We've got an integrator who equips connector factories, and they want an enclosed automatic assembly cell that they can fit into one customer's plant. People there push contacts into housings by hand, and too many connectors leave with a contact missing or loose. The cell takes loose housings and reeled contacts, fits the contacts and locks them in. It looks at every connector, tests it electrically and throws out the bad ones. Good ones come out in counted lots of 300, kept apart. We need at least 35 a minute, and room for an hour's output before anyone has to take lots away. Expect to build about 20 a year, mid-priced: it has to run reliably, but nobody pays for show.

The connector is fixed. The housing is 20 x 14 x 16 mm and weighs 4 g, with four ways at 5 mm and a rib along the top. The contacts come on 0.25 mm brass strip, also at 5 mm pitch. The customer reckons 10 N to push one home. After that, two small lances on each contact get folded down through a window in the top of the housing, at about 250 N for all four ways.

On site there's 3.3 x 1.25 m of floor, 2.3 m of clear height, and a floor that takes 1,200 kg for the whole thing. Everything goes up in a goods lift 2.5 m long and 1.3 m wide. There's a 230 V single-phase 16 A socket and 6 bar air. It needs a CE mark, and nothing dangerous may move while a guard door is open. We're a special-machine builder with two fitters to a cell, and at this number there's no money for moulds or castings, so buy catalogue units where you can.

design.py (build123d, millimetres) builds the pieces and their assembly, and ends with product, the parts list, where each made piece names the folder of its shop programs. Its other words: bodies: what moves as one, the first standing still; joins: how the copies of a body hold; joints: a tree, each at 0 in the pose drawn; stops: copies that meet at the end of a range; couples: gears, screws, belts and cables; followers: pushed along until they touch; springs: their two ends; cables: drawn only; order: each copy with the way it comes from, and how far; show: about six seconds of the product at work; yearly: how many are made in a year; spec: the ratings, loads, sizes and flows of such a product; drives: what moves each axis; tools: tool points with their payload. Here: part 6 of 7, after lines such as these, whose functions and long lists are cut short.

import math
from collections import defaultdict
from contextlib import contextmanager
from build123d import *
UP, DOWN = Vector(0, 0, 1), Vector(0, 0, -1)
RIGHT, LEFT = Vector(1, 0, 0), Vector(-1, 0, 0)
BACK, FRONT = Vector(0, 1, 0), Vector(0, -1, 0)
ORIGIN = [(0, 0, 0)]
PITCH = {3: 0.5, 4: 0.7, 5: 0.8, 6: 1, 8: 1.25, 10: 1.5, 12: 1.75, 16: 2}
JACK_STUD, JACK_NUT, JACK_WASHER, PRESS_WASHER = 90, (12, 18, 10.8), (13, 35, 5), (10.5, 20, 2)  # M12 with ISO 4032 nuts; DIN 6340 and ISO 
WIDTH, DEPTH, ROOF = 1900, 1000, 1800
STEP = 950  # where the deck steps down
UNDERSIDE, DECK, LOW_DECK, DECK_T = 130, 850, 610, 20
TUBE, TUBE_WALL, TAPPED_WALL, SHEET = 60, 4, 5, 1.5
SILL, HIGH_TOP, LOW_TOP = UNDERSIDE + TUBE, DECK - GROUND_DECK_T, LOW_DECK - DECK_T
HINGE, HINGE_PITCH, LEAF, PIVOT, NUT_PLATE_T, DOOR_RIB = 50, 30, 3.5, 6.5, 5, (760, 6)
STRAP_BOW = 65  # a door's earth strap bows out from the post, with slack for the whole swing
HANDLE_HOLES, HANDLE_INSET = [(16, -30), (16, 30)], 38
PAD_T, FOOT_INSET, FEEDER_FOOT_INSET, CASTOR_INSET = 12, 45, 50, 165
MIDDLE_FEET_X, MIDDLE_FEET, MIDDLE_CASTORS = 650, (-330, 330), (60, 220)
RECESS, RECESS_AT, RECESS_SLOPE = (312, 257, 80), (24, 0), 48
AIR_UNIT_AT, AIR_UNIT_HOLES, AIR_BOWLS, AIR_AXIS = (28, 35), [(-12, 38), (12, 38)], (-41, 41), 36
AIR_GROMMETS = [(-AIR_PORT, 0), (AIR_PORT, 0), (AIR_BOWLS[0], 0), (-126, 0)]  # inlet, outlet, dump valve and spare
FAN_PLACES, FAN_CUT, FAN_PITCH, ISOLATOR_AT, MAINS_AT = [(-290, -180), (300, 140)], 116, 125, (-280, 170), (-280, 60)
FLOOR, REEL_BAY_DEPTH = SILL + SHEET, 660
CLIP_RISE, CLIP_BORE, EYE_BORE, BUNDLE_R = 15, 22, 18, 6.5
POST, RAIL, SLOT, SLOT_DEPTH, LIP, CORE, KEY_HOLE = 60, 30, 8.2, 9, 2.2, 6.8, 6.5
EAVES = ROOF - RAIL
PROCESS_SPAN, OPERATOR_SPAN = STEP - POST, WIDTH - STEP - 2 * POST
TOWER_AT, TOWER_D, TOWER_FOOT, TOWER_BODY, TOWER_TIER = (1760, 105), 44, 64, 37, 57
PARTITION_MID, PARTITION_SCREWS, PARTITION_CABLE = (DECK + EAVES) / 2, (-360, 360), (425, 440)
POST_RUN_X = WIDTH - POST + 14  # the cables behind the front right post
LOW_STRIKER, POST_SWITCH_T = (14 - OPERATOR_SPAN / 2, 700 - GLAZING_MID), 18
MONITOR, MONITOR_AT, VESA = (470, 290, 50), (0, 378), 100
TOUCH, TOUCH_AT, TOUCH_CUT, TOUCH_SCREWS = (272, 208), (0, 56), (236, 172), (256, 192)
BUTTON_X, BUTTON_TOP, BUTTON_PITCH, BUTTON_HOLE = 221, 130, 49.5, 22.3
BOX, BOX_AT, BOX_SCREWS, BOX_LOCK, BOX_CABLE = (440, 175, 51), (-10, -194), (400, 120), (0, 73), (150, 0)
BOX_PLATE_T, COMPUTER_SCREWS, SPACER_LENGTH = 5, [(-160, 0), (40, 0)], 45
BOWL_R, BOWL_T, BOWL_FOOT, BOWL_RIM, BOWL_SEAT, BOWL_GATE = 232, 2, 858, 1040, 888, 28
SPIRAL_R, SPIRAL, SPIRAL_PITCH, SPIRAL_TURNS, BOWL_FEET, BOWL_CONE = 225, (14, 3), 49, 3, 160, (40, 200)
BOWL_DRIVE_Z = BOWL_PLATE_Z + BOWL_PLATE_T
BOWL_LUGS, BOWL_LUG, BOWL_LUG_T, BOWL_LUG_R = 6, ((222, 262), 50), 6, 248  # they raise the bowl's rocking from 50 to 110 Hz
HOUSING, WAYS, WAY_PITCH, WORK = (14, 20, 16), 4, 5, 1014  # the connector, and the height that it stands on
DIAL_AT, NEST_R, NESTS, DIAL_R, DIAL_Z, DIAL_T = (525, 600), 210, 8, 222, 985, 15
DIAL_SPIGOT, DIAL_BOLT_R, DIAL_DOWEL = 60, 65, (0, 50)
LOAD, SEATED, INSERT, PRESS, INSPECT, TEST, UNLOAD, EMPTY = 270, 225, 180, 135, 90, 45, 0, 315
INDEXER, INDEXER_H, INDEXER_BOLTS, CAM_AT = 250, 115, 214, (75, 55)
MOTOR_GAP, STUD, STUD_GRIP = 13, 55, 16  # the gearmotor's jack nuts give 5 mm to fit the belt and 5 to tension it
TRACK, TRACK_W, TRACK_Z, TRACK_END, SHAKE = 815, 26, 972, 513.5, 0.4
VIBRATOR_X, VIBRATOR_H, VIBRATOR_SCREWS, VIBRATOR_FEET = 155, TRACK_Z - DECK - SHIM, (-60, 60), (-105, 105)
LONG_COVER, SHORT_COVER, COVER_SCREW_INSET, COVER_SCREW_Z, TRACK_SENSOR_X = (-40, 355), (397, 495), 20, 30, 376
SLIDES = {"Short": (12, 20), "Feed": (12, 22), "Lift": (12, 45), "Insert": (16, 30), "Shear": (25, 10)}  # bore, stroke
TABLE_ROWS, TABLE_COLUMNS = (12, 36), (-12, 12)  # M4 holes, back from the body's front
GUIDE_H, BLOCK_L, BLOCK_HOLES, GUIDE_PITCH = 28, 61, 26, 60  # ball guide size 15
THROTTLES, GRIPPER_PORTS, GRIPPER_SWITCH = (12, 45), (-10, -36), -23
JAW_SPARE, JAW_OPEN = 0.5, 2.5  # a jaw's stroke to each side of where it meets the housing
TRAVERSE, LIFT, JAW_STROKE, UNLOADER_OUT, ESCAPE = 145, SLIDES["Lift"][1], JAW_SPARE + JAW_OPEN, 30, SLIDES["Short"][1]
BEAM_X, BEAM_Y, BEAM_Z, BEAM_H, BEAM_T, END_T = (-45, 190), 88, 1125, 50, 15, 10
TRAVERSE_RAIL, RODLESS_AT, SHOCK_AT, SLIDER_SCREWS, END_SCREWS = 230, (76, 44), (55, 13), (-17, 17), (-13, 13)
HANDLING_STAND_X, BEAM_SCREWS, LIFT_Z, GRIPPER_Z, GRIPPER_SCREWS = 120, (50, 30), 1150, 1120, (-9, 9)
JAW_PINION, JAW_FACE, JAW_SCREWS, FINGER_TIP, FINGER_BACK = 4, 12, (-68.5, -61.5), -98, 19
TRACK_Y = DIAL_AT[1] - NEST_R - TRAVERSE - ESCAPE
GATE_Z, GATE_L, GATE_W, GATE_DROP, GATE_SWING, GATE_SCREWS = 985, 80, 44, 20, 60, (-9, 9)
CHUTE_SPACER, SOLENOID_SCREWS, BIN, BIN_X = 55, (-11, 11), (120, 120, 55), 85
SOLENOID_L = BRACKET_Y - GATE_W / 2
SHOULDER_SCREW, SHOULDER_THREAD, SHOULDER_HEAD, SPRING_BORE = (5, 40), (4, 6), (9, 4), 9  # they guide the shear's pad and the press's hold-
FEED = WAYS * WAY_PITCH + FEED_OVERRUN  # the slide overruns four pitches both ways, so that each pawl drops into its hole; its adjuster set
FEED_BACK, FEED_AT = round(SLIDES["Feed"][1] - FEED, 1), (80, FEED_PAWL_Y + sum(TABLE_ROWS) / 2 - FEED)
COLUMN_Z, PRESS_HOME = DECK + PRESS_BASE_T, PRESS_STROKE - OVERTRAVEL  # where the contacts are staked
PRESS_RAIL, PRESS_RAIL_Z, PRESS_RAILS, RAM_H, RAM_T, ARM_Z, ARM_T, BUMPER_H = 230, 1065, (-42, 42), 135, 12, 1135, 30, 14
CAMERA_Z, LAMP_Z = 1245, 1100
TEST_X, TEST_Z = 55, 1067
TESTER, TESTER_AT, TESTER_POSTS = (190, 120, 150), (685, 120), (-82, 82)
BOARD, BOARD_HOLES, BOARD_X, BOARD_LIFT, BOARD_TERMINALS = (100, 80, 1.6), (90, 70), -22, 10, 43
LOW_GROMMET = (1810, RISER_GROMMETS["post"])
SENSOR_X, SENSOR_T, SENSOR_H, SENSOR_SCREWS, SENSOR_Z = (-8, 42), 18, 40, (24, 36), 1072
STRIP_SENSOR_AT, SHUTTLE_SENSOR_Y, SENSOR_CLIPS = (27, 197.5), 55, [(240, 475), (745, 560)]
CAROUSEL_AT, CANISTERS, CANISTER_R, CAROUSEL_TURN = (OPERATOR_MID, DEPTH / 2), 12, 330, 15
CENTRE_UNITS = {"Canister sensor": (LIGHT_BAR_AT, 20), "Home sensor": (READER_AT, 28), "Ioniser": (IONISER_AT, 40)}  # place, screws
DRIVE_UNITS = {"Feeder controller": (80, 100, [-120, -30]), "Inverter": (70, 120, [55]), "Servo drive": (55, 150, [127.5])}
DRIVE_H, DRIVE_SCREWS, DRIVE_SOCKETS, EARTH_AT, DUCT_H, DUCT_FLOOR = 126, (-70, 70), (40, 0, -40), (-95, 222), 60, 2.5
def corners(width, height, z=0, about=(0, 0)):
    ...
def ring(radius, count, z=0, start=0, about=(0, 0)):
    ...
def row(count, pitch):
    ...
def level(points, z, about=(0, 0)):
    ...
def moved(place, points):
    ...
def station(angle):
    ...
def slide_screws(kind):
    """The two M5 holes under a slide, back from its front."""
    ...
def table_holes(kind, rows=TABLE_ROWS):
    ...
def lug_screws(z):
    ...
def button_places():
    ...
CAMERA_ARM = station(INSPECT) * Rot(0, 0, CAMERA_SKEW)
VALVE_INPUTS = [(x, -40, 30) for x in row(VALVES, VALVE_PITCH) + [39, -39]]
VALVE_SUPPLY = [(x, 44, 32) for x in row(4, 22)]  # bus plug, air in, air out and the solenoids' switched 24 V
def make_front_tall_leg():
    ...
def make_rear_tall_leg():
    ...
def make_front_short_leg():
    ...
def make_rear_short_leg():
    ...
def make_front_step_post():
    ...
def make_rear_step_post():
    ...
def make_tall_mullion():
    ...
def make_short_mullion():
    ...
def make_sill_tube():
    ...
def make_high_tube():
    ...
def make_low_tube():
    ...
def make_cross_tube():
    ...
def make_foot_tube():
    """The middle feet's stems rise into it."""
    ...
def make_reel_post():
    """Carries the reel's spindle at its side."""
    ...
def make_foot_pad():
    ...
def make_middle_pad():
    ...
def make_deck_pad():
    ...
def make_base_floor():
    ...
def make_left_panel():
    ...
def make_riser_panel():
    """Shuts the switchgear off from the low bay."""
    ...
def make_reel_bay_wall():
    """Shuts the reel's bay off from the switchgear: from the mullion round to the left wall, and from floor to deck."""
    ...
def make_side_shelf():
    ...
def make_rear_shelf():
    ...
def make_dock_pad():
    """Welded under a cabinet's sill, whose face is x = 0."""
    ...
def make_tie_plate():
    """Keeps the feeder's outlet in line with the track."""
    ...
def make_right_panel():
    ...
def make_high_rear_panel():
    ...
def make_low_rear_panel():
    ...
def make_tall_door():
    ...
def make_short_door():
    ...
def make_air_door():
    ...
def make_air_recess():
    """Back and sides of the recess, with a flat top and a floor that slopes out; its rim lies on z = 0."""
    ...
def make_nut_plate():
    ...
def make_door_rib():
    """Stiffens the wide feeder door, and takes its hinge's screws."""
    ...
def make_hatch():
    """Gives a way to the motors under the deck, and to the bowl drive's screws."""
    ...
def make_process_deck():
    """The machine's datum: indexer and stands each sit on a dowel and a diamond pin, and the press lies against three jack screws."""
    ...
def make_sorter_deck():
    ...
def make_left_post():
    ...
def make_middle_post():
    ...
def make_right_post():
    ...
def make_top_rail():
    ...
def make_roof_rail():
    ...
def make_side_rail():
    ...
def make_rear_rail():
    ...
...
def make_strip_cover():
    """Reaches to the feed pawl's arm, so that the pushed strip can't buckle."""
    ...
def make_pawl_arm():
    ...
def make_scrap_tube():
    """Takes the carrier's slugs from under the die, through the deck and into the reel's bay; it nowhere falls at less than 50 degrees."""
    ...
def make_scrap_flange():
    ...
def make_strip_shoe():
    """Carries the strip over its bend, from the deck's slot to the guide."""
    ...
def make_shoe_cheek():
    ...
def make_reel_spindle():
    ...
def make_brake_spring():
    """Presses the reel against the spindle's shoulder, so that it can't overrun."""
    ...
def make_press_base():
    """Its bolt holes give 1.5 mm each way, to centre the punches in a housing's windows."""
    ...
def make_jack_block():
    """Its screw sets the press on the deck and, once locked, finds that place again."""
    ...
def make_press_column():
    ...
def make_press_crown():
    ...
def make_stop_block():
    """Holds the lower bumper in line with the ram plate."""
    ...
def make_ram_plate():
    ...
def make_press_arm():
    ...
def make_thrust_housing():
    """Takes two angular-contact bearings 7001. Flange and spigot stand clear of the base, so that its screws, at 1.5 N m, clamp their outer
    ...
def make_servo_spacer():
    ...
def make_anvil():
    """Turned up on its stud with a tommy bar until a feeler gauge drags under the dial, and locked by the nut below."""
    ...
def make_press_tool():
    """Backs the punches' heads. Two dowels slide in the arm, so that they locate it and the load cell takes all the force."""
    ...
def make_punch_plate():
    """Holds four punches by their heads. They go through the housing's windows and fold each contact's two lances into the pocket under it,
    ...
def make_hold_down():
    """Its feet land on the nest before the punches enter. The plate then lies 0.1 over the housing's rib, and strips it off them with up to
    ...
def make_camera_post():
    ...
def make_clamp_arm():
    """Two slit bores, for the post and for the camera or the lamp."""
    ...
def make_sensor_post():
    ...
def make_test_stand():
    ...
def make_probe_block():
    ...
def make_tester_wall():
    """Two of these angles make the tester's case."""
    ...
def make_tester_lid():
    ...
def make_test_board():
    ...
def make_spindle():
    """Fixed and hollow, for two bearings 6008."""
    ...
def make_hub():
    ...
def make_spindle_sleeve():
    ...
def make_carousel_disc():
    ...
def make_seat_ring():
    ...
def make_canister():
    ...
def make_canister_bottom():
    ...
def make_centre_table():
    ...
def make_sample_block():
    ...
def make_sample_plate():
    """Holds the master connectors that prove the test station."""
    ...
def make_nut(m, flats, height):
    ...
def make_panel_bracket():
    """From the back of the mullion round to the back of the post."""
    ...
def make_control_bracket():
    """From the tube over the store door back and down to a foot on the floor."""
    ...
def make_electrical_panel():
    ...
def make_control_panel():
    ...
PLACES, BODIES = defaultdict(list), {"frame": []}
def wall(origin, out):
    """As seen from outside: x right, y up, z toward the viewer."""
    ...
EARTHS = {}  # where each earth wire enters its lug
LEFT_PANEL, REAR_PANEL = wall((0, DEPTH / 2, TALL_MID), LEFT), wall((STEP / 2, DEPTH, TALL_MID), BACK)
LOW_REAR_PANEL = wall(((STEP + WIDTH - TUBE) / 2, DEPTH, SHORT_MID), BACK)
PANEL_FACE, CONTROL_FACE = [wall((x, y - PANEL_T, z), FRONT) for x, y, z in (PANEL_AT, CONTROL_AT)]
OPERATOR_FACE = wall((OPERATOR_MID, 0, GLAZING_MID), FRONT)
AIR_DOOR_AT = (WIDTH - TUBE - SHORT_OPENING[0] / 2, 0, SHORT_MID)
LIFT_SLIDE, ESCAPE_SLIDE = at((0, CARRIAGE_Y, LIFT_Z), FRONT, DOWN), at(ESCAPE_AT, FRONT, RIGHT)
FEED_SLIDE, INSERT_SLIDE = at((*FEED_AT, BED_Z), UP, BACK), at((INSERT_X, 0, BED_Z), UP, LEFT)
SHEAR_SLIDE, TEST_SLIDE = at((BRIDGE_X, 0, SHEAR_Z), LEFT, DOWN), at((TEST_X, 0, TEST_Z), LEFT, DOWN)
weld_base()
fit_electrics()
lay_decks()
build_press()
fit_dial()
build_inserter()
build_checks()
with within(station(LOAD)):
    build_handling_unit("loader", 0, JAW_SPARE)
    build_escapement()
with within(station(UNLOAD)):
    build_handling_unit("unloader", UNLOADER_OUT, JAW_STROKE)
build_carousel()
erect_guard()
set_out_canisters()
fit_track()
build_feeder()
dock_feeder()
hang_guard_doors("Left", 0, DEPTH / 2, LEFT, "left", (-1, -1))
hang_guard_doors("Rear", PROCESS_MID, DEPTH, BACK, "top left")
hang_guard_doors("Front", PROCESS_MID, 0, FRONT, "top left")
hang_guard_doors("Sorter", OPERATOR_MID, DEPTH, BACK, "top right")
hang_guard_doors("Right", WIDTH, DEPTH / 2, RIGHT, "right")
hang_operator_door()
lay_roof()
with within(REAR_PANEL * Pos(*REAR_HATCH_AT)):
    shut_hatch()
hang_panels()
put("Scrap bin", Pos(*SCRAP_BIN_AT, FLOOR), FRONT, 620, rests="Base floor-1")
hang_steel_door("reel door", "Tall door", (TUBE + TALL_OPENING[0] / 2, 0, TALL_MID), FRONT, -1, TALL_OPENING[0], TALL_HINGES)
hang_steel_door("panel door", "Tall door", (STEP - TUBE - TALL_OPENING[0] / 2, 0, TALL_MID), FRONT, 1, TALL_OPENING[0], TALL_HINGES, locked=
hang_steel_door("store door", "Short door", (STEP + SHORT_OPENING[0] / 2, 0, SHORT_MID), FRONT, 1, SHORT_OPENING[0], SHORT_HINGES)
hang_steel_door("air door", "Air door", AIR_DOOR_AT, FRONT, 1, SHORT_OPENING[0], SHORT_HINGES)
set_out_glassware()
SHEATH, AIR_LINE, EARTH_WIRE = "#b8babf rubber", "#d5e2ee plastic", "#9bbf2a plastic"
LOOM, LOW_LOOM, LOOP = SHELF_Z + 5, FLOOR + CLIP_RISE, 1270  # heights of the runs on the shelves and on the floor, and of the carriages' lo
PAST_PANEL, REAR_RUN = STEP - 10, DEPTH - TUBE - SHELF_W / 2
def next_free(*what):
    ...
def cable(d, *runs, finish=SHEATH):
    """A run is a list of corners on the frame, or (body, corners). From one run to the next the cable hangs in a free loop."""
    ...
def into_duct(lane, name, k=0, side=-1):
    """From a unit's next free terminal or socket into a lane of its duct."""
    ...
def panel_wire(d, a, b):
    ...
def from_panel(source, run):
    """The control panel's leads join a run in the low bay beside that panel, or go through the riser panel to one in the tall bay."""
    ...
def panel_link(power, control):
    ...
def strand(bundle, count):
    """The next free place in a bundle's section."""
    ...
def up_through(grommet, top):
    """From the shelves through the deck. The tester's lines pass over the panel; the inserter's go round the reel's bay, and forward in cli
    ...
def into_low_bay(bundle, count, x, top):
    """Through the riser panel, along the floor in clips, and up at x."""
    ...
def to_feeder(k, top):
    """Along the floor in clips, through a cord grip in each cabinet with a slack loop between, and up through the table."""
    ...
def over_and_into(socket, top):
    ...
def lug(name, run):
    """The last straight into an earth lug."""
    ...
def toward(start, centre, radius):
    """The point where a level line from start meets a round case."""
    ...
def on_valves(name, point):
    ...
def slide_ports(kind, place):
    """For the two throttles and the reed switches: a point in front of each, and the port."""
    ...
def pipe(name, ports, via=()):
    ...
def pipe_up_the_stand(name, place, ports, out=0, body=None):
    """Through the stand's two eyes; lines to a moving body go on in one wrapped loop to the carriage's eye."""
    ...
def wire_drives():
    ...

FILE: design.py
def wire_cabinet():
    (x, y, low), (_, _, high) = moved(REAR_PANEL, [MAINS_AT, ISOLATOR_AT])
    # The mains lead runs on to the works' socket; it is cut short
    cable(9.5, [(x, y + 70, SILL), (x, y + 70, low), (x, y - 100, low), (x, y - 100, high), (x, y - 45, high)], finish="black rubber")
    cable(8, from_panel(("Terminal strip",), [(x + 70, y - 130, high), (x + 70, y - 35, high), (x + 11, y - 35, high)]), finish="black rubber")
    earth = into_duct(0, "Terminal strip", 0, 1)[:2]
    cable(3.5, moved(PANEL_FACE, earth + [(earth[1][0], EARTH_AT[1], z) for z in (earth[1][2], 4.5)]) + lug("panel", 10), finish=EARTH_WIRE)
    sorter = lug("sorter deck", 15)
    cable(3.5, from_panel(("Terminal strip", 0, 1), into_low_bay("air", 4, sorter[0][0] + 50, sorter[0][2]) + sorter), finish=EARTH_WIRE)
    frame, deck, feeder = lug("frame", 40), lug("deck", 40), lug("feeder", 0)[1]
    cable(3.5, from_panel(("Terminal strip",), frame), finish=EARTH_WIRE)
    cable(3.5, from_panel(("Terminal strip",), level(deck[:1], LOOM) + deck), finish=EARTH_WIRE)
    cable(5.5, from_panel(("Terminal strip",), to_feeder(1, feeder[2]) + [feeder]), finish=EARTH_WIRE)
    lock = moved(PLACES["Door lock"][0], [(-22, -50, 17)])
    cable(5, from_panel(("Terminal strip",), level(lock, FLOOR + 3) + lock))
    for door in ("reel door", "panel door"):
        slack = moved(EARTHS[f"{door} post"], [(0, 0), (0, 25), (0, 85, STRAP_BOW), (0, 115, STRAP_BOW)])
        cable(3.5, slack, (door, moved(EARTHS[door], [(0, 45, 12), (0, 12), (0, 0)])), finish=EARTH_WIRE)
    for a, b in ((("Terminal strip", 0, 1), ("Breakers", 0, 1)), (("Breakers",), ("Mains filter",)), (("Mains filter", 0, 1), ("Breakers", 0, 1)),
                 (("Breakers",), ("Contactor",)), (("Contactor", 0, 1), ("Contactor", 1, 1))):
        panel_wire(6, a, b)
    for fan in FAN_PLACES:
        lead = moved(REAR_PANEL, [(*fan, -75), (*fan, -40)])
        cable(4, from_panel(("Fuse terminals",), level(lead[:1], FLOOR + 3) + lead))


def wire_panels():
    drives = [(name, k) for name, (*_, places) in DRIVE_UNITS.items() for k in range(len(places))]
    modules = [("IO module", k, 1) for k in range(4)] + [("Bridge module", 0, 1)]
    chains = [(6, [("Contactor", 1)] + drives), (6, [("Contactor", 1), ("Stepper supply", 0, 1)]), (5, [("Stepper supply",), ("Stepper driver",)]),
              (3, [("Stepper driver",)] + drives), (3, [("Network switch", 0, 1), ("PLC", 0, 1)] + modules), (6, [("Breakers",), ("Power supply", 0, 1)]),
              (3, [("Fuse terminals", 0, 1), ("Power supply", 0, 1), ("Safety relay", 0, 1)]), (3, [("Contactor", 0), ("Safety relay", 0, 1), ("Contactor", 1)])]
    for d, chain in chains:
        for a, b in zip(chain, chain[1:]):
            panel_wire(d, a, b)
    for power, control in ((("Power supply",), ("PLC", 0, 1)), (("Power supply",), ("Network switch", 0, 1)), (("Safety relay", 0, 1), ("IO module", 1, 1)), (drives[-1], ("PLC",))):
        panel_link(power, control)


def wire_stations():
    for name in VALVE_PLACES:
        for d, source, socket, z in ((5, ("PLC", 0, 1), 0, DECK + 62), (4, ("Safety relay",), 3, DECK + 55)):
            cable(d, from_panel(source, up_through(name, z) + over_and_into(on_valves(name, VALVE_SUPPLY[socket]), z)))
    for name, angle, out in (("loader", LOAD, 0), ("unloader", UNLOAD, UNLOADER_OUT)):
        place, (y, z) = station(angle), RODLESS_AT
        ports = zip((*GRIPPER_PORTS, GRIPPER_SWITCH), ((42, 22), (54, 22), (48, 16)))
        pipe_up_the_stand(name, place, [moved(place, [(out - x, 0, GRIPPER_Z + height) for x in run]) for height, run in ports], out, f"{name} lift")
        pipe_up_the_stand(name, place, slide_ports("Lift", place * Pos(out, 0) * LIFT_SLIDE), out, f"{name} traverse")
        ends = ((BEAM_X[0] + 6.5, 24, 0), (BEAM_X[1] - 6.5, 24, 0), (BEAM_X[1] - 6.5, 9.5, 9))
        pipe_up_the_stand(name, place, [moved(place, [(x, y + v, BEAM_Z + z + rise) for v in (55, near)]) for x, near, rise in ends])
    pipe("loader", slide_ports("Short", station(LOAD) * ESCAPE_SLIDE), moved(station(LOAD), [(65, BEAM_Y + 25)]))
    pipe("unloader", slide_ports("Short", station(TEST) * TEST_SLIDE), moved(station(TEST), [(TEST_X + 45, 52)]))
    for kind, place in (("Feed", FEED_SLIDE), ("Shear", SHEAR_SLIDE), ("Insert", INSERT_SLIDE)):
        pipe("inserter", slide_ports(kind, station(INSERT) * place))
    x, y, z = DIAL_AT[0] + INDEXER / 2 + 22, DIAL_AT[1], DECK + 55
    cable(3, [(x, y, z), (x + 30, y, z)] + over_and_into(on_valves("unloader", VALVE_INPUTS[-1]), z))
    x, y = TRACK_SENSOR_X, TRACK_Y + TRACK_W / 2 + 6
    tail = [(x, y, TRACK_Z + COVER_SCREW_Z - 6), (x, y, TRACK_Z - 10)]
    cable(3, ("track", tail), [(x + 50, y, z), (x + 290, y - 45, z)] + over_and_into(on_valves("loader", VALVE_INPUTS[-1]), z))
    lens = tuple(CAMERA_ARM.position)[:2]
    cable(5, from_panel(("Network switch",), up_through("camera", CAMERA_Z + 55) + over_and_into((*lens, CAMERA_Z + 28), CAMERA_Z + 55)))
    rise = up_through("camera", LAMP_Z - 9)
    cable(4, from_panel(("IO module", 0), rise + [toward(rise[1], lens, 33)]))
    x, y, z = TESTER_AT[0] + BOARD_X, TESTER_AT[1], DECK + BOARD_LIFT + BOARD[2]
    cable(4, from_panel(("IO module", 1), up_through("tester", z + 45) + over_and_into((x + BOARD_TERMINALS, y, z), z + 45)))
    for k, v in enumerate(row(WAYS, WAY_PITCH)):
        down, rise = up_through("tester", z + 60)[::-1], up_through("camera", TEST_Z + 110)
        under = level([(PAST_PANEL, down[-1][1]), (PAST_PANEL, rise[0][1]), rise[0]], down[-1][2])
        for side in (-1, 1):  # the two leads of the probe's switch
            probe = moved(station(TEST), [(side / 2, v, TEST_Z + 110), (side / 2, v, TEST_Z + TABLE_ROWS[0] + 14)])
            cable(1, over_and_into((x - BOARD_TERMINALS, y + 10 - 10 * k + 2.5 * side, z), z + 60)[::-1] + down + under + rise[1:], ("test head", probe))
    tail, drop = moved(station(PRESS), [(0, -50, ARM_Z - 10), (0, -15, ARM_Z - 10)]), moved(station(PRESS), [(50, -125, z) for z in (DECK + 30, DIAL_Z + 40)])
    cable(4, from_panel(("Bridge module",), up_through("camera", DECK + 30) + drop), ("press", tail))


def wire_part_sensors():
    z, low, ((u, v), (x, y)) = DECK + 55, DECK + CLIP_RISE, SENSOR_CLIPS
    tail = [(SENSOR_X[1] + run, 0, SENSOR_H / 2) for run in (0, 20)]
    seated, empty, strip, shuttle = [moved(place, tail) for place in PLACES["Part sensor"]]
    routes = ((seated, [(seated[1][0], v, low), (u - 40, v, low), (u - 80, v, z), (u - 150, v, z)], "inserter", -2),
              (empty, [(x, y - 90, z), (x, y - 40, low), (x, y + 40, low), (x, y + 90, z), (x, y + 190, z)], "unloader", -2),
              (strip, [], "inserter", -1), (shuttle + level(shuttle[1:], shuttle[1][2], (0, 50)), moved(station(LOAD), [(53, 160, z), (130, 160, z)]), "loader", -2))
    for lead, way, terminal, socket in routes:
        cable(3, lead + level(lead[-1:], z) + way + over_and_into(on_valves(terminal, VALVE_INPUTS[socket]), z))


def wire_guard():
    def up_the_post(source, top):
        rise = into_low_bay("post", 6, LOW_GROMMET[0], LOW_DECK + 22 + 5 * next_free("post"))
        (_, y, z), (u, v) = rise[-1], strand("up the post", 6)
        x, foot = POST_RUN_X - u, POST + CLIP_RISE + v
        return from_panel(source, rise + [(x, y - 45, z), (x, foot, z), (x, foot, top)])

    def onto_door(d, source, run):
        fixed, z = up_the_post(source, LOW_DECK + 150), run[0][2]
        fixed.append((WIDTH - POST - 25, *fixed[-1][1:]))
        cable(d, fixed, ("operator door", moved(OPERATOR_FACE, [(OPERATOR_SPAN / 2 - 30, run[0][1], z)] + run)))

    def on_door(d, run):
        cable(d, ("operator door", moved(OPERATOR_FACE, run)))

    lanes = zip(corners(7, 7, 0, level([BOX_CABLE], 0, BOX_AT)[0]), (30, 48, 30, 30), (20, 20, 28, 28))
    touch, monitor, data, power = [[(x, y, -back), (x, y, z), (BOX_AT[0] + 30, y, z)] for (x, y, _), back, z in lanes]
    onto_door(5, ("Network switch",), data)
    onto_door(6, ("Fuse terminals",), power)
    on_door(4, touch[::-1] + [(TOUCH_CUT[0] / 2 - 30, y, -30) for y in (touch[0][1], TOUCH_AT[1] - TOUCH_CUT[1] / 2 + 0.5)])
    on_door(4, monitor[::-1] + [(monitor[0][0], MONITOR_AT[1] - 100, -48)])
    reset, start, halt, stop = [y for _, y, _ in button_places()]
    for source, first, second, back in ((("Safety relay",), stop, reset, -82), (("IO module", 2), halt, start, -62)):
        onto_door(5, source, [(BUTTON_X + 4, first, z) for z in (-72, -45)])
        for x in (BUTTON_X - 5, BUTTON_X - 1):
            on_door(3, [(x, first + 4, -45), (x, first + 4, back), (x, second - 4, back), (x, second - 4, -45)])
    cable(5, up_the_post(("IO module", 2), EAVES - 15) + over_and_into((*TOWER_AT, ROOF + SHEET + TOWER_FOOT), EAVES - 15))
    inset, z = POST + 15, EAVES + RAIL / 2
    left_rear, left_front, rear, front, sorter, right, operator = PLACES["Door switch"]
    plug = lambda switch, x: moved(switch, [(x, 0, RAIL - inset), (x, 0, -18)])
    crossing = lambda y: [(STEP - 90, y, z), (STEP - 40, y, PARTITION_MID + PARTITION_CABLE[1]), (STEP + 70, y, PARTITION_MID + PARTITION_CABLE[1])]
    cable(4, up_the_post(("Safety relay",), z) + [(WIDTH - inset, 200, z)] + plug(right, -45))
    for a, way, b in ((right, [(WIDTH - inset, DEPTH - inset, z)], sorter), (sorter, [(STEP + 120, DEPTH - inset, z)] + crossing(DEPTH - inset)[::-1], rear),
                      (rear, [(inset, DEPTH - inset, z)], left_rear), (left_rear, [], left_front), (left_front, [], front), (front, crossing(inset), operator)):
        cable(4, plug(a, 45)[::-1] + way + plug(b, 45 if b == operator else -45))
    x, corner = STEP + 1.5 * RAIL, moved(PLACES["Post switch"][0], [(s, 0, POST_SWITCH_T / 2) for s in (60, 35)])
    cable(4, plug(operator, -45)[::-1] + [(x, inset, z), (x, inset, 820), (corner[0][0] + 5, inset, 790)] + corner)


def lay_air_lines():
    """Supply, filter-regulator, and on from one valve terminal to the next."""
    door, anchor = wall(AIR_DOOR_AT, FRONT), WIDTH - 110

    def onto_door(k, end):
        """From a loop that stands up off the floor: close past the hinge, and in behind the recess."""
        (x, y, _), back = level(AIR_GROMMETS, 0, AIR_UNIT_AT)[k], -RECESS[2] - (60, 45, 30)[k]
        u, v, z = RECESS_AT[0] + RECESS[0] / 2 + (21, 11, 16)[k], y + (0, 12, 24)[k], (-36, -28, -22)[k]
        return "air door", moved(door, [(u, -10, z), (u, v, z), (u, v, back), (x, y, back), (x, y, end - RECESS[2])])

    def port(name, k):
        return up_through(name, DECK + 75 + 10 * k) + over_and_into(on_valves(name, VALVE_SUPPLY[k]), DECK + 75 + 10 * k)

    feed, supply, dump = [into_low_bay("air", 4, anchor, LOW_LOOM + 60) for _ in range(3)]
    (u, v, w), (_, y, z) = LOW_REAR_PANEL.position, supply[2]
    hose = [(u, v + 60, SILL), (u, v + 60, w), (u, v - 100, w), (u, v - 220, z), (u + 120, y, z)]  # the works' hose is cut short
    cable(8, hose + supply[2:], onto_door(0, AIR_AXIS - 8), finish=AIR_LINE)
    first, (_, y, z) = port("loader", 1), feed[0]
    behind_panel = [(first[0][0], y, z), *level(first[:1], z)]
    cable(8, (feed[::-1] + behind_panel + first)[::-1], onto_door(1, AIR_AXIS - 8), finish=AIR_LINE)
    for a, b, way in (("loader", "unloader", [(PAST_PANEL - 10, y) for y in (380, 860)]), ("unloader", "inserter", [])):
        out, into = port(a, 2)[::-1], port(b, 1)
        cable(8, out + level(way + into[:1], out[-1][2]) + into[1:], finish=AIR_LINE)
    cable(5, from_panel(("Safety relay",), dump), onto_door(2, AIR_AXIS - 24))


VALVE_PLACES = dict(zip(("inserter", "loader", "unloader"), PLACES["Valve terminal"]))
wire_cabinet()
wire_stations()
wire_part_sensors()
wire_guard()
wire_drives()
lay_air_lines()
wire_panels()


# ---------------------------------------------------------------- Bill of materials

GREY, BLACK, ALUMINIUM, STEEL, STAINLESS = "#bfc1c6 paint", "black plastic", "aluminium", "steel", "stainless steel"
SATIN = "#c6c7cb paint"  # matt silver powder on the guard's profiles

MADE = [  # material, finish, pieces
    ("mild steel S235", GREY, "Front tall leg, Rear tall leg, Front short leg, Rear short leg, Front step post, Rear step post, Tall mullion, "
     "Short mullion, Sill tube, High tube, Low tube, Cross tube, Foot tube, Reel post, Panel bracket, Control bracket, Foot pad, Middle pad, Deck pad, Stand leg, Hood post, "
     "Hood hinge post, Hood catch post, Feeder tube, Lid tube, Feeder pad, Feeder table, Process deck, Box plate, Door rib, Dock pad, Tie plate, Bowl plate"),
    ("steel DC01", GREY, "Base floor, Left panel, Riser panel, Right panel, High rear panel, Low rear panel, Tall door, Short door, Air door, Air recess, "
     "Roof, Monitor yoke, Box cover, Stand panel, Cable panel, Hood panel, Outlet panel, Feeder door, Tester wall, Tester lid, Hatch, Hatch panel, Belt guard, "
     "Reel bay wall, Side shelf, Rear shelf"),
    ("steel DC01", "#ccd1de paint", "Partition"),
    ("aluminium 6061-T6", GREY, "Sorter deck, Feeder lid"),
    ("aluminium 6063-T6", SATIN, "Left post, Middle post, Right post, Top rail, Roof rail, Side rail, Rear rail, Front sill, Sorter sill, "
     "Process door rail, Side door rail, Sorter door rail, Front stile, Rear stile, Left stile, Long stile, Hinge bar"),
    ("PC", "clear", "Front pane, Rear pane, Left pane, Right pane, Sorter pane, Track pane, Operator door"),
    ("PC", "#d2d3d7 plastic", "Rear infill"),
    ("mild steel S235", "zinc steel", "Nut plate, Electrical panel, Control panel"),
    ("stainless steel 304", STAINLESS, "Bowl floor, Bowl ring, Bowl washer, Bowl wiper, Bowl selector, Bowl wall, Bowl spiral, Bowl ledge, Bowl outlet, Bowl lug, "
     "Track cover, End cover, Shoe cheek, Chute, Reject gate, Reject bin, Scrap tube, Scrap flange, Canister, Canister bottom, Camera post"),
    ("aluminium 6061-T6", ALUMINIUM, "Track, Dial, Station foot, Handling stand, Traverse beam, Beam end, Carriage, Gripper mount, Escapement spacer, "
     "Chute bracket, Bed stand, Inserter bed, Strip guide, Shear bridge, Strip cover, Pawl arm, Press crown, Servo spacer, Clamp arm, Test stand, Hub, "
     "Spindle sleeve, Carousel disc, Seat ring, Sample block, Strip shoe, Sensor post"),
    ("aluminium 6061-T6", "black paint", "Centre table"),
    ("steel C45", "nickel", "Stripper, Pad holder, Jack block, Press base, Press column, Ram plate, Press arm, Stop block, Thrust housing, Spindle, Reel spindle"),
    ("alloy steel 42CrMo4", "nickel", "Nest, Shuttle, Anvil, Press tool, Punch plate, Hold down, Shear pad"),
    ("tool steel O1", STEEL, "Shear die, Shear punch"),
    ("spring steel", STEEL, "Pusher, Brake spring, Pad spring"),
    ("acetal (POM)", "#2fae52 plastic", "Finger"),
    ("acetal (POM)", "white plastic", "Probe block"),
    ("acetal (POM)", "#e9e98c plastic", "Sample plate"),
    ("FR4", "green plastic", "Test board"),
]


def threads(m, depth, points=ORIGIN, way=DOWN, male=False, pitch=None):
    return [{"male": male, "d": m, "pitch": pitch or PITCH[m], "from": list(p), "to": list(Vector(p) + way * depth)} for p in points]


def unit(description, *parts, **more):
    """A bought unit; each part is (piece, finish, grams) and, if it has any, its threads."""
    return {piece: {"bought": description, "finish": finish, "grams": grams, **({"threads": tapped[0]} if tapped else {}), **more} for piece, finish, grams, *tapped in parts}


def slide_unit(kind, grams):
    bore, stroke = SLIDES[kind]
    return unit(f"air slide table, twin cylinder {bore} x {stroke}, with throttles, pilot check valve and reed switches",
                (f"{kind} slide", ALUMINIUM, grams[0], threads(5, 12, [(-x, 0, 0) for x in slide_screws(kind)], UP)),
                (f"{kind} slide table", ALUMINIUM, grams[1], threads(4, 10.5, table_holes(kind))))


def spacer_unit(piece, m, length, stud, grams):
    return unit(f"hexagon spacer M{m} x {length:g}", (piece, "nickel", grams, threads(m, stud, male=True) + threads(m, 8, [(0, 0, length)])))


def neck(length):
    return threads(22, length, male=True, pitch=1.5)


BOUGHT = {
    "Lock nut M10": {"bought": "ISO4035 M10x1"}, "Nut M5": {"bought": "ISO4032 M5"}, "Nut M6": {"bought": "ISO4032 M6"},
    "Lock nut M6": {"bought": "ISO4035 M6"}, "Lock nut M8": {"bought": "ISO4035 M8"}, "Nut M8": {"bought": "ISO4032 M8"},
    "Nut M12": {"bought": "ISO4032 M12"}, "Jack screw": {"bought": "ISO4026 M6x35"}, "Washer M10": {"bought": "ISO7089 M10"},
    **{name: {"bought": f"ISO2338 {name.split()[1]}"} for name in PLACES if name.startswith("Dowel")},
    **unit("hardened diamond locating pin 4 u6 x 15", ("Diamond pin 4", STEEL, 1.1)),
    **unit("hardened diamond locating pin 6 u6 x 15", ("Diamond pin 6", STEEL, 2.5)),
    **unit("hardened diamond locating pin 8 u6 x 15", ("Diamond pin 8", STEEL, 4.4)),
    **unit("stud bolt DIN 976 M8 x 55", ("Motor stud", "zinc steel", 18, threads(8, STUD, way=UP, male=True))),
    **unit("stud bolt DIN 976 M12 x 90", ("Jack stud", "zinc steel", 65, threads(12, JACK_STUD, way=UP, male=True))),
    **unit("hardened clamping washer DIN 6340, 13 x 35 x 5", ("Jack washer", "blackened steel", 33)),
    **unit("shoulder screw 5 x 40, thread M4", ("Shoulder screw", STEEL, 8, threads(*SHOULDER_THREAD, male=True))),
    **unit("large washer 4.3 x 12 x 1", ("Pane washer M4", STAINLESS, 0.8)), **unit("large washer 5.3 x 15 x 1", ("Pane washer M5", STAINLESS, 1.2)),
    **unit("self-adhesive cable clip 22", ("Cable clip", "#c6c7cb plastic", 3), material="PA6"),
    **unit("cable tie eye 18, stud M4", ("Cable eye", "#c6c7cb plastic", 3, threads(4, 8, male=True))),
    **unit("nylon friction washer 25.4 x 44 x 4", ("Brake washer", "white plastic", 5)),
    **unit("slot nut M5, slot 8", ("Slot nut", "zinc steel", 13, threads(5, 7.3, [(0, 0, -0.7)]))),
    **unit("slot nut 2 x M5, slot 8", ("Double slot nut", "zinc steel", 34, threads(5, 7.3, [(x, 0, -0.7) for x in row(2, HINGE_PITCH)]))),
    **unit("angle bracket 28 for profile 30", ("Angle bracket", ALUMINIUM, 12)),
    **unit("weld nut M5", ("Weld nut M5", STEEL, 2, threads(5, 5, way=UP)), material="mild steel S235"),
    **unit("earth stud, weld boss M4, 16 x 8", ("Earth boss", STEEL, 12, threads(4, 8, way=UP)), material="mild steel S235"),
    **unit("ring nut M22 x 1.5", ("Ring nut M22", BLACK, 3, threads(22, 6, way=UP, pitch=1.5))),
    **unit("self-locking hexagon bearing nut M12 x 1, 19 across flats", ("Bearing nut", "blackened steel", 12, threads(12, 10, pitch=1))),
    **unit("cable grommet 40", ("Grommet", "black rubber", 6), material="rubber"),
    **unit("cable grommet 14", ("Small grommet", SHEATH, 1), material="rubber"),
    **unit("rigid PVC conduit 20 x 1, 248 long", ("Spindle liner", BLACK, 21), material="PVC"),
    **spacer_unit("Board spacer", 3, BOARD_LIFT, 6, 2), **spacer_unit("Tester spacer", 5, TESTER[2] - SHEET, 6, 100), **spacer_unit("Box spacer", 5, SPACER_LENGTH, BOX_PLATE_T - 0.5, 30),
    **spacer_unit("Chute spacer", 5, CHUTE_SPACER, 8, 36),
    **unit("jacking foot 85 with lock sleeve, stud M12", ("Levelling foot", "chrome", 950, threads(12, 14, [(0, 0, UNDERSIDE - PAD_T)], UP, True))),
    **unit("damped jacking foot 105, stud M12", ("Damped foot", "chrome", 1700, threads(12, 14, [(0, 0, UNDERSIDE - PAD_T)], UP, True))),
    **unit("swivel castor 75, stem M12, 250 kg", ("Castor fork", "zinc steel", 620, threads(12, 11.5, way=UP, male=True)), ("Castor wheel", "#c4c4c8 plastic", 210)),
    **unit("zinc butt hinge 50 x 50", ("Hinge leaf", "black paint", 45), ("Hinge flap", "black paint", 38)),
    **unit("concealed profile hinge 50", ("Concealed leaf", SATIN, 40), ("Concealed flap", SATIN, 37)),
    **unit("die-cast crimp corner key for door profile 30", ("Corner key", ALUMINIUM, 40), material="aluminium A380"),
    **unit("shell handle 56 x 82", ("Handle", "#b0b2b8 plastic", 30, threads(4, 11, level(HANDLE_HOLES, 0), UP))),
    **unit("magnetic catch 40 N", ("Magnet catch", BLACK, 30)),
    **unit("magnetic push-to-open latch 30 N", ("Push latch", BLACK, 30)),
    **unit("coded magnetic safety switch 24 V, two channels, with 30 N holding magnets", ("Door switch", "#b9bbc0 plastic", 140)),
    **unit("slim coded magnetic safety switch 24 V, two channels, with 30 N holding magnet", ("Post switch", "#b9bbc0 plastic", 60)),
    **unit("enclosure door interlock 230 V 5 W, bolted while live", ("Door lock", BLACK, 220)),
    **unit("weld-on tongue for a door interlock", ("Lock tongue", STEEL, 22), material="mild steel S235"),
    **unit("coded striker 20 x 3", ("Striker", "zinc steel", 6)),
    **unit("coded striker 16 x 23", ("Long striker", "zinc steel", 30, threads(4, 12, way=UP))),
    **unit("air filter-regulator and lubricator G1/4, 5 um, 1 MPa, with gauge and 24 V two-channel monitored dump valve with soft start",
           ("Air unit", ALUMINIUM, 620), ("Filter bowl", "#e6f6f6 plastic", 70), ("Oiler bowl", "#e6f6f6 plastic", 70),
           ("Regulator ring", "red plastic", 5), ("Oiler ring", "red plastic", 3), ("Gauge dial", "#cfe9d2 plastic", 2)),
    **unit("filter fan 120, 24 V 5 W", ("Filter fan", "#a9abb0 plastic", 330, threads(4, 10, corners(FAN_PITCH, FAN_PITCH), UP))),
    **unit("lockable isolator switch 230 V 20 A", ("Isolator", "red plastic", 130, neck(20))),
    **unit("cable gland M22 with cord grip", ("Mains gland", BLACK, 18, neck(12))),
    **unit("push button 22 black, 24 V", ("Reset button", BLACK, 25, neck(13))),
    **unit("push button 22 green, 24 V", ("Start button", "#2fae52 plastic", 25, neck(13))),
    **unit("push button 22 red, 24 V", ("Halt button", "#e01818 plastic", 25, neck(13))),
    **unit("emergency stop button 22, two channels, 24 V", ("Stop button", "#b81414 plastic", 45, neck(13))),
    **unit("monitor 19 inch 24 V 20 W", ("Monitor", "#45474a plastic", 2300, threads(4, 10, corners(VESA, VESA, -MONITOR[2]), UP)), ("Monitor screen", "#2a6cb8 plastic", 500)),
    **unit("touch panel 10 inch 24 V 12 W", ("Touch panel", "#2c2e33 plastic", 1100, threads(4, 6.5, corners(*TOUCH_SCREWS), UP)), ("Touch screen", "#2a6cb8 plastic", 200)),
    **unit("fanless vision computer 24 V 30 W", ("Vision computer", "dark grey paint", 1100)),
    **unit("tower light 24 V 5 W", ("Tower foot", "chrome", 200, neck(12)), ("Tower body", "white plastic", 50),
           ("Green tier", "#12a527 plastic", 50), ("Amber tier", "#e07b1a plastic", 50), ("Red tier", "#c41e2c plastic", 50)),
    **unit("vibratory bowl drive 400, electromagnet actuator 230 V 500 W",
           ("Bowl drive", "#3f5f8f paint", 62000, threads(10, 20, ring(BOWL_FEET, 3), UP)),
           ("Bowl drive top", ALUMINIUM, 6000, threads(16, 32, [(0, 0, BOWL_SEAT - BOWL_DRIVE_Z)]) + threads(8, 15, lug_screws(BOWL_FOOT - BOWL_LUG_T - BOWL_DRIVE_Z)))),
    **unit("linear feeder drive, electromagnet actuator 230 V 60 W",
           ("Vibrator", "#c9cacd paint", 7000), ("Vibrator top", ALUMINIUM, 350, threads(6, 11, [(x, 0, VIBRATOR_H) for x in VIBRATOR_SCREWS]))),
    **unit("photoelectric sensor 24 V", ("Track sensor", "#9a9ca2 plastic", 15)),
    **unit("laser distance sensor 24 V, class 1, 35 to 65 mm, switching within a window of 0.3 mm", ("Part sensor", "#b4b6bc plastic", 45)),
    **unit("cam indexing gearbox, 8 stops, 45 mm bore, with dwell switch", ("Indexer", "#b4b7be paint", 32000),
           ("Indexer flange", STEEL, 8500, threads(8, 18, ring(DIAL_BOLT_R, 6, DIAL_Z - DECK))), ("Indexer shaft", STEEL, 1500)),
    **unit("geared induction motor 230 V 400 W 30:1, 60 N m, with 4 N m spring brake", ("Gearmotor", "#3f5f8f paint", 12800), ("Gearmotor shaft", STEEL, 280)),
    **unit("timing pulley 8M 24 teeth with torque limiter, keyed clamp hub 20", ("Limiter pulley", STEEL, 900)),
    **unit("timing pulley 8M 24 teeth, keyed clamp hub 20", ("Motor pulley", STEEL, 440)),
    **unit("timing pulley 5M 20 teeth without flanges, keyed clamp hub 14", ("Stepper pulley", "blackened steel", 110)),
    **unit("timing pulley 5M 100 teeth, flange bore 62", ("Carousel wheel", "black paint", 1000)),
    **unit("carbon-cord timing belt 8M 560 x 12", ("Dial belt", "black rubber", 40), material="rubber"),
    **unit("timing belt 5M 600 x 15", ("Carousel belt", "black rubber", 35), material="rubber"),
    **slide_unit("Short", (250, 140)), **slide_unit("Feed", (255, 145)), **slide_unit("Lift", (320, 170)),
    **slide_unit("Insert", (420, 230)), **slide_unit("Shear", (700, 380)),
    **unit("linear ball guide size 15, 16 kN static a block", ("Traverse rail", STEEL, 330), ("Press rail", STEEL, 330), ("Guide block", STEEL, 180, threads(4, 7, corners(BLOCK_HOLES, BLOCK_HOLES, GUIDE_H)))),
    **unit("rodless air cylinder 16 x 145 with throttles and reed switches",
           ("Rodless cylinder", STAINLESS, 200, threads(10, 17, [(BEAM_X[0], 0, 0)], LEFT, True, 1) + threads(10, 17, [(BEAM_X[1], 0, 0)], RIGHT, True, 1)),
           ("Rodless slider", ALUMINIUM, 150, threads(4, 6.5, [(x, -16, 0) for x in SLIDER_SCREWS], BACK))),
    **unit("shock absorber M10 x 1", ("Shock absorber", "chrome", 35, threads(10, 76, [(0, 0, 8)], UP, True, 1))),
    **unit("parallel air gripper, cylinder 16, rack and pinion, with two position switches", ("Gripper", ALUMINIUM, 100, threads(4, 11, [(0, y, 0) for y in GRIPPER_SCREWS])),
           ("Gripper pinion", STEEL, 2), *[(f"Gripper {side} jaw", STEEL, 10, threads(3, 6, [(0, JAW_FACE, z) for z in JAW_SCREWS], FRONT)) for side in ("rear", "front")]),
    **unit("push-in gripper pad, rubber NBR 70 Shore A, head 6 x 1, for hole 3.4", ("Finger pad", "black rubber", 0.1), material="rubber NBR"),
    **unit("valve terminal, four 5/2 solenoid valves and twelve inputs, 24 V 4 W", ("Valve terminal", "#c4c6cc plastic", 520)),
    **unit("spring plunger M6 with pawl nose", ("Pawl", "blackened steel", 3, threads(6, 18, [(0, 0, 20)], male=True))),
    **unit("ball screw 16 x 5 with machined ends", ("Ball screw", STEEL, 510, threads(12, 10, male=True, pitch=1)), ("Ball nut", STEEL, 200)),
    **unit("angular-contact ball bearing 7001, 12 x 28 x 8", ("Thrust inner ring", STEEL, 7), ("Thrust outer ring", STEEL, 14)),
    **unit("sealed ball bearing 6000, 10 x 26 x 8", ("Crown inner ring", STEEL, 6), ("Crown outer ring", STEEL, 13)),
    **unit("sealed ball bearing 6008, 40 x 68 x 15", ("Hub inner ring", STEEL, 70), ("Hub outer ring", STEEL, 120)),
    **unit("servo motor 230 V 400 W, 1.27 N m, with multi-turn absolute encoder and 24 V brake", ("Servo", "black paint", 1400), ("Servo rotor", STEEL, 400)),
    **unit("disc coupling with clamp hubs, 14 x 10", ("Coupling", ALUMINIUM, 55)),
    **unit("load cell 5 kN", ("Load cell", STAINLESS, 95, threads(8, 8, male=True) + threads(8, 12, [(0, 0, 20)]))),
    **unit("hard polyurethane stop bumper 20 x 14, 5 kN, stud M6", ("Bumper", BLACK, 12, threads(6, 8, male=True))),
    **unit("headed HSS punch 2 m5 x 27, point 1.2", ("Staking punch", STEEL, 0.5)),
    **unit("spring switch probe 2, normally open, closes at 0.5 mm of travel, in a two-pole receptacle with knurled press ring", ("Probe", "brass", 1)),
    **unit("camera 24 V 3 W with telecentric lens", ("Camera", "#b4b6bc paint", 320)),
    **unit("LED ring light 24 V 4 W", ("Ring light", "#b4b6bc paint", 110)),
    **unit("closed-loop stepper motor NEMA 34, 4 N m, 48 V 4 A, with 10:1 planetary gearbox, encoder and 24 V brake",
           ("Stepper", "black paint", 4200), ("Stepper rotor", STEEL, 600), ("Gearhead shaft", STEEL, 600)),
    **unit("rotary solenoid actuator 24 V 10 W, 60 degrees, 0.1 N m, bistable, with flange hub",
           ("Gate solenoid", "zinc steel", 230, threads(4, 10, [(0, y, 0) for y in SOLENOID_SCREWS], UP)),
           ("Gate solenoid rotor", STEEL, 70, threads(4, 6, [(x, 0, SOLENOID_L) for x in GATE_SCREWS]))),
    **unit("light-grid sensor bar 24 V", ("Canister sensor", BLACK, 160, threads(4, 9, ring(CENTRE_UNITS["Canister sensor"][1], 2, 0, 90), UP))),
    **unit("inductive probe sensor with amplifier head 24 V", ("Home sensor", BLACK, 420, threads(4, 9, ring(CENTRE_UNITS["Home sensor"][1], 2, 0, 90), UP))),
    **unit("static eliminator 24 V 6 W", ("Ioniser", BLACK, 480, threads(4, 9, ring(CENTRE_UNITS["Ioniser"][1], 2, 0, 90), UP))),
    **unit("slotted laminated peel shim 22 x 30 x 1", ("Bed shim", STAINLESS, 4)), **unit("slotted laminated peel shim 30 x 60 x 1", ("Track shim", STAINLESS, 12)),
    **unit("shelf bin 400 x 120 x 150", ("Scrap bin", "#3f5f8f plastic", 370), material="PP"),
    **unit("thick washer DIN 7349 5.3", ("Thick washer", "zinc steel", 2.4)),
    **unit("clamp collar 25", ("Reel collar", ALUMINIUM, 35)),
    **unit("earth ring lug M4 for 2.5 to 6 mm2", ("Earth lug", "brass", 1)), **unit("serrated lock washer DIN 6798 A 4.3", ("Serrated washer", "zinc steel", 0.2)),
    **unit("DIN rail 35 x 7.5 x 330", ("DIN rail", "zinc steel", 112)), **unit("DIN rail 35 x 7.5 x 380", ("Control rail", "zinc steel", 130)),
    **unit("slotted wiring duct 40 x 60 x 330", ("Wiring duct", "grey plastic", 92)), **unit("slotted wiring duct 40 x 60 x 380", ("Control duct", "grey plastic", 106)),
    **unit("terminal blocks 230 V 24 A with earth terminals and a 1 A fuse, rail clip", ("Terminal strip", "grey plastic", 180)),
    **unit("circuit breakers 230 V: 16 A with 30 mA residual current trip, 10 A and 4 A, rail clip", ("Breakers", "white plastic", 460)),
    **unit("mains filter 230 V 16 A, rail clip", ("Mains filter", ALUMINIUM, 380)),
    **unit("contactor 230 V 18 A, coil 24 V, rail clip", ("Contactor", "dark grey plastic", 370)),
    **unit("power supply 230 V to 24 V 10 A, outputs fused at 4 A, rail clip", ("Power supply", ALUMINIUM, 900)),
    **unit("safety relay 24 V, two inputs of two channels, six safe outputs, feedback and status, rail clip", ("Safety relay", "yellow plastic", 400)),
    **unit("strain-gauge input module 24 V, 10 V excitation, 2 mV/V, rail clip", ("Bridge module", "dark grey plastic", 130)),
    **unit("fuse terminal blocks 24 V, 4 A each, rail clip", ("Fuse terminals", "grey plastic", 90)),
    **unit("PLC 24 V 8 W, rail clip", ("PLC", "dark grey plastic", 450)),
    **unit("input and output module 24 V, 16 in 12 out, rail clip", ("IO module", "dark grey plastic", 200)),
    **unit("network switch 24 V with PoE, rail clip", ("Network switch", BLACK, 220)),
    **unit("feeder controller 230 V 3 A", ("Feeder controller", "grey paint", 800)),
    **unit("frequency inverter 230 V 2.5 A, with brake output", ("Inverter", "dark grey plastic", 900)),
    **unit("servo drive 230 V, 2.8 A, 8.4 A peak, with brake output", ("Servo drive", "dark grey plastic", 1000)),
    **unit("isolated power supply 230 V to 48 V 5 A, PELV, rail clip", ("Stepper supply", ALUMINIUM, 900)),
    **unit("closed-loop stepper driver 48 V in, 5 A out, with brake output and braking clamp, rail clip", ("Stepper driver", BLACK, 400)),
    **unit("connector housing, four ways at 5 mm", ("Connector", "#35b53f plastic", 4), prop=True),
    **unit("finished connector, kept as a master", ("Master housing", "#35b53f plastic", 4), ("Master contact", "brass", 0.2), prop=True),
    **unit("spool 400 for contact strip", ("Contact reel", "#b08d57 plastic", 900)),
    **unit("stamped contacts on carrier tape 20 x 0.25", ("Contact strip", "brass", 2600)),
    **unit("glass still on a stand", ("Still stand", "chrome", 1500), ("Still jar", "clear", 900), ("Still clamp", BLACK, 200), prop=True),
    **unit("tall beaker of oil", ("Tall beaker", "clear", 500), ("Liquid", "#d8620a plastic", 650), prop=True),
    **unit("glass cylinder", ("Glass cylinder", "clear", 300), prop=True),
    **unit("steel dish", ("Steel dish", "chrome", 500), prop=True),
    **unit("small beaker", ("Small beaker", "clear", 250), prop=True),
    **unit("vial", ("Vial", "white plastic", 30), prop=True),
}
# Screws go in with medium-strength threadlocker wherever the piece turns, slides or shakes, but dry on every door with polycarbonate, which it would crack.
STANDARDS = {"Cap": "ISO4762", "Button": "ISO7380", "Countersunk": "ISO10642"}
SCREWS = {name: {"bought": f"{STANDARDS[name.split()[0]]} {name.split()[2]}", "finish": STAINLESS} for name in PLACES if " screw M" in name}
PIECES = {piece: {"folder": piece.lower().replace(" ", "_"), "material": material, "finish": finish} for material, finish, pieces in MADE for piece in pieces.split(", ")}
PIECES["Beam end"]["threads"] = threads(10, END_T, [(0, *SHOCK_AT)], RIGHT, pitch=1)
PIECES["Middle pad"]["threads"] = threads(12, PAD_T, [(0, y, 0) for y in MIDDLE_FEET]) + threads(12, PAD_T, [(0, y, 0) for y in MIDDLE_CASTORS])
for pad, inset in (("Foot pad", FOOT_INSET), ("Feeder pad", FEEDER_FOOT_INSET)):
    PIECES[pad]["threads"] = threads(12, PAD_T, [(inset, 0, 0)]) + threads(12, PAD_T, [(CASTOR_INSET, 0, 0)])


def cycle(k):
    """The dial steps once while the handling units fetch and deliver; in its dwell every station works once."""
    lifts = lambda z: {"loader lift": z, "unloader lift": z}
    tools = lambda s: {"inserter": s * SLIDES["Insert"][1], "press": s * PRESS_HOME, "test head": s * SLIDES["Short"][1], "escapement": s * ESCAPE}
    phases = [  # seconds, the shares of the dial's and the carousel's step that are done, and the other moves
        (0.5, 0.25, 0, {"loader traverse": TRAVERSE, "unloader traverse": TRAVERSE - UNLOADER_OUT, "strip feed": -FEED, "gate": k * GATE_SWING}),
        (0.25, 0.48, 0, lifts(0)),
        (0.1, 0.58, 0, {"loader jaw": 0, "unloader jaw": 0}),
        (0.25, 0.8, 0, {**lifts(-LIFT), "shear": SLIDES["Shear"][1]}),
        (0.5, 1, 0.22, {"loader traverse": 0, "unloader traverse": -UNLOADER_OUT, "shear": 0}),
        (0.45, 1, 0.5, {**lifts(0), **tools(1), "strip feed": FEED_BACK}),
        (0.5, 1, 0.8, {"loader jaw": JAW_OPEN, "unloader jaw": -JAW_OPEN}),
        (0.45, 1, 1, {**lifts(-LIFT), **tools(0), "gate": 0})]
    return [{"move": {**move, "dial": (k + dial) * 360 / NESTS, "carousel": max(k, carousel) * 360 / CANISTERS, "bowl": 0.1 * (-1) ** n, "track": SHAKE * (-1) ** n},
             "seconds": seconds, "steady": True} for n, (seconds, dial, carousel, move) in enumerate(phases)]


def copies(name, piece):
    return [place * piece for place in PLACES[name]]


if __name__ == "__main__":
    assembly = Compound(children=[
        *copies("Front tall leg", make_front_tall_leg()),  # Front tall leg
        *copies("Rear tall leg", make_rear_tall_leg()),  # Rear tall leg
        *copies("Front short leg", make_front_short_leg()),  # Front short leg
        *copies("Rear short leg", make_rear_short_leg()),  # Rear short leg
        *copies("Front step post", make_front_step_post()),  # Front step post
        *copies("Rear step post", make_rear_step_post()),  # Rear step post
        *copies("Tall mullion", make_tall_mullion()),  # Tall mullion
        *copies("Short mullion", make_short_mullion()),  # Short mullion
        *copies("Sill tube", make_sill_tube()),  # Sill tube
        *copies("High tube", make_high_tube()),  # High tube
        *copies("Low tube", make_low_tube()),  # Low tube
        *copies("Cross tube", make_cross_tube()),  # Cross tube
        *copies("Foot tube", make_foot_tube()),  # Foot tube
        *copies("Reel post", make_reel_post()),  # Reel post
        *copies("Panel bracket", make_panel_bracket()),  # Panel bracket
        *copies("Control bracket", make_control_bracket()),  # Control bracket
        *copies("Foot pad", make_foot_pad()),  # Foot pad
        *copies("Middle pad", make_middle_pad()),  # Middle pad
        *copies("Deck pad", make_deck_pad()),  # Deck pad
        *copies("Stand leg", make_stand_leg()),  # Stand leg
        *copies("Hood post", make_hood_post()),  # Hood post
        *copies("Hood hinge post", make_hood_hinge_post()),  # Hood hinge post
        *copies("Hood catch post", make_hood_catch_post()),  # Hood catch post
        *copies("Feeder tube", make_feeder_tube()),  # Feeder tube
        *copies("Lid tube", make_lid_tube()),  # Lid tube
        *copies("Feeder pad", make_feeder_pad()),  # Feeder pad
        *copies("Feeder table", make_feeder_table()),  # Feeder table
        *copies("Process deck", make_process_deck()),  # Process deck
        *copies("Box plate", make_box_plate()),  # Box plate
        *copies("Door rib", make_door_rib()),  # Door rib
        *copies("Base floor", make_base_floor()),  # Base floor
        *copies("Left panel", make_left_panel()),  # Left panel
        *copies("Riser panel", make_riser_panel()),  # Riser panel
        *copies("Right panel", make_right_panel()),  # Right panel
        *copies("High rear panel", make_high_rear_panel()),  # High rear panel
        *copies("Low rear panel", make_low_rear_panel()),  # Low rear panel
        *copies("Tall door", make_tall_door()),  # Tall door
        *copies("Short door", make_short_door()),  # Short door
        *copies("Air door", make_air_door()),  # Air door
        *copies("Air recess", make_air_recess()),  # Air recess
        *copies("Roof", make_roof()),  # Roof
        *copies("Monitor yoke", make_monitor_yoke()),  # Monitor yoke
        *copies("Box cover", make_box_cover()),  # Box cover
        *copies("Stand panel", make_stand_panel()),  # Stand panel
        *copies("Cable panel", make_cable_panel()),  # Cable panel
        *copies("Hood panel", make_hood_panel()),  # Hood panel
        *copies("Outlet panel", make_outlet_panel()),  # Outlet panel
        *copies("Feeder door", make_feeder_door()),  # Feeder door
        *copies("Tester wall", make_tester_wall()),  # Tester wall
        *copies("Tester lid", make_tester_lid()),  # Tester lid
        *copies("Hatch", make_hatch()),  # Hatch
        *copies("Hatch panel", make_hatch_panel()),  # Hatch panel
        *copies("Belt guard", make_belt_guard()),  # Belt guard
        *copies("Partition", make_partition()),  # Partition
        *copies("Sorter deck", make_sorter_deck()),  # Sorter deck
        *copies("Feeder lid", make_feeder_lid()),  # Feeder lid
        *copies("Left post", make_left_post()),  # Left post
        *copies("Middle post", make_middle_post()),  # Middle post
        *copies("Right post", make_right_post()),  # Right post
        *copies("Top rail", make_top_rail()),  # Top rail
        *copies("Roof rail", make_roof_rail()),  # Roof rail
        *copies("Side rail", make_side_rail()),  # Side rail
        *copies("Rear rail", make_rear_rail()),  # Rear rail
        *copies("Front sill", make_front_sill()),  # Front sill
        *copies("Sorter sill", make_sorter_sill()),  # Sorter sill
        *copies("Process door rail", make_process_door_rail()),  # Process door rail
        *copies("Side door rail", make_side_door_rail()),  # Side door rail
        *copies("Sorter door rail", make_sorter_door_rail()),  # Sorter door rail
        *copies("Front stile", make_front_stile()),  # Front stile
        *copies("Rear stile", make_rear_stile()),  # Rear stile
        *copies("Left stile", make_left_stile()),  # Left stile
        *copies("Long stile", make_long_stile()),  # Long stile
        *copies("Hinge bar", make_hinge_bar()),  # Hinge bar
        *copies("Front pane", make_front_pane()),  # Front pane
        *copies("Rear pane", make_rear_pane()),  # Rear pane
        *copies("Left pane", make_left_pane()),  # Left pane
        *copies("Right pane", make_right_pane()),  # Right pane
        *copies("Sorter pane", make_sorter_pane()),  # Sorter pane
        *copies("Track pane", make_track_pane()),  # Track pane
        *copies("Operator door", make_operator_door()),  # Operator door
        *copies("Rear infill", make_rear_infill()),  # Rear infill
        *copies("Nut plate", make_nut_plate()),  # Nut plate
        *copies("Electrical panel", make_electrical_panel()),  # Electrical panel
        *copies("Control panel", make_control_panel()),  # Control panel
        *copies("Bowl floor", make_bowl_floor()),  # Bowl floor
        *copies("Bowl ring", make_bowl_ring()),  # Bowl ring
        *copies("Bowl washer", make_bowl_washer()),  # Bowl washer
        *copies("Bowl wiper", make_bowl_wiper()),  # Bowl wiper
        *copies("Bowl selector", make_bowl_selector()),  # Bowl selector
        *copies("Bowl wall", make_bowl_wall()),  # Bowl wall
        *copies("Bowl spiral", make_bowl_spiral()),  # Bowl spiral
        *copies("Bowl outlet", make_bowl_outlet()),  # Bowl outlet
        *copies("Bowl lug", make_bowl_lug()),  # Bowl lug
        *copies("Bowl plate", make_bowl_plate()),  # Bowl plate
        *copies("Track cover", make_track_cover()),  # Track cover
        *copies("End cover", make_end_cover()),  # End cover
        *copies("Chute", make_chute()),  # Chute
        *copies("Scrap tube", make_scrap_tube()),  # Scrap tube
        *copies("Scrap flange", make_scrap_flange()),  # Scrap flange
        *copies("Canister", make_canister()),  # Canister
        *copies("Canister bottom", make_canister_bottom()),  # Canister bottom
        *copies("Camera post", make_camera_post()),  # Camera post
        *copies("Track", make_track()),  # Track
        *copies("Dial", make_dial()),  # Dial
        *copies("Station foot", make_station_foot()),  # Station foot
        *copies("Handling stand", make_handling_stand()),  # Handling stand
        *copies("Traverse beam", make_traverse_beam()),  # Traverse beam
        *copies("Beam end", make_beam_end()),  # Beam end
        *copies("Carriage", make_carriage()),  # Carriage
        *copies("Gripper mount", make_gripper_mount()),  # Gripper mount
        *copies("Escapement spacer", make_escapement_spacer()),  # Escapement spacer
        *copies("Chute bracket", make_chute_bracket()),  # Chute bracket
        *copies("Bed stand", make_bed_stand()),  # Bed stand
        *copies("Inserter bed", make_inserter_bed()),  # Inserter bed
        *copies("Strip guide", make_strip_guide()),  # Strip guide
        *copies("Shear bridge", make_shear_bridge()),  # Shear bridge
        *copies("Strip cover", make_strip_cover()),  # Strip cover
        *copies("Pawl arm", make_pawl_arm()),  # Pawl arm
        *copies("Press crown", make_press_crown()),  # Press crown
        *copies("Servo spacer", make_servo_spacer()),  # Servo spacer
        *copies("Clamp arm", make_clamp_arm()),  # Clamp arm
        *copies("Sensor post", make_sensor_post()),  # Sensor post
        *copies("Test stand", make_test_stand()),  # Test stand
        *copies("Hub", make_hub()),  # Hub
        *copies("Spindle sleeve", make_spindle_sleeve()),  # Spindle sleeve
        *copies("Carousel disc", make_carousel_disc()),  # Carousel disc
        *copies("Seat ring", make_seat_ring()),  # Seat ring
        *copies("Sample block", make_sample_block()),  # Sample block
        *copies("Centre table", make_centre_table()),  # Centre table
        *copies("Stripper", make_stripper()),  # Stripper
        *copies("Press base", make_press_base()),  # Press base

        *copies("Press column", make_press_column()),  # Press column
        *copies("Ram plate", make_ram_plate()),  # Ram plate
        *copies("Press arm", make_press_arm()),  # Press arm
        *copies("Thrust housing", make_thrust_housing()),  # Thrust housing
        *copies("Spindle", make_spindle()),  # Spindle
        *copies("Reel spindle", make_reel_spindle()),  # Reel spindle
        *copies("Nest", make_nest()),  # Nest
        *copies("Shuttle", make_shuttle()),  # Shuttle
        *copies("Anvil", make_anvil()),  # Anvil
        *copies("Press tool", make_press_tool()),  # Press tool
        *copies("Punch plate", make_punch_plate()),  # Punch plate
        *copies("Hold down", make_hold_down()),  # Hold down
        *copies("Jack block", make_jack_block()),  # Jack block
        *copies("Shear pad", make_shear_pad()),  # Shear pad
        *copies("Pad holder", make_pad_holder()),  # Pad holder
        *copies("Pad spring", make_pad_spring()),  # Pad spring
        *copies("Shear die", make_shear_die()),  # Shear die
        *copies("Shear punch", make_shear_punch()),  # Shear punch
        *copies("Pusher", make_pusher()),  # Pusher
        *copies("Finger", make_finger()),  # Finger
        *copies("Probe block", make_probe_block()),  # Probe block
        *copies("Sample plate", make_sample_plate()),  # Sample plate
        *copies("Test board", make_test_board()),  # Test board
        *copies("Dock pad", make_dock_pad()),  # Dock pad
        *copies("Tie plate", make_tie_plate()),  # Tie plate
        *copies("Reel bay wall", make_reel_bay_wall()),  # Reel bay wall
        *copies("Side shelf", make_side_shelf()),  # Side shelf
        *copies("Rear shelf", make_rear_shelf()),  # Rear shelf
        *copies("Bowl ledge", make_bowl_ledge()),  # Bowl ledge
        *copies("Strip shoe", make_strip_shoe()),  # Strip shoe
        *copies("Shoe cheek", make_shoe_cheek()),  # Shoe cheek
        *copies("Brake spring", make_brake_spring()),  # Brake spring
        *copies("Stop block", make_stop_block()),  # Stop block
        *copies("Reject gate", make_reject_gate()),  # Reject gate
        *copies("Reject bin", make_reject_bin()),  # Reject bin
        *copies("Lock nut M10", make_nut(10, 16, 5)),  # Lock nut M10
        *copies("Nut M5", make_nut(5, 8, 4.7)),  # Nut M5
        *copies("Nut M6", make_nut(6, 10, 5.2)),  # Nut M6
        *copies("Lock nut M6", make_nut(6, 10, 3.2)),  # Lock nut M6
        *copies("Lock nut M8", make_nut(8, 13, 4)),  # Lock nut M8
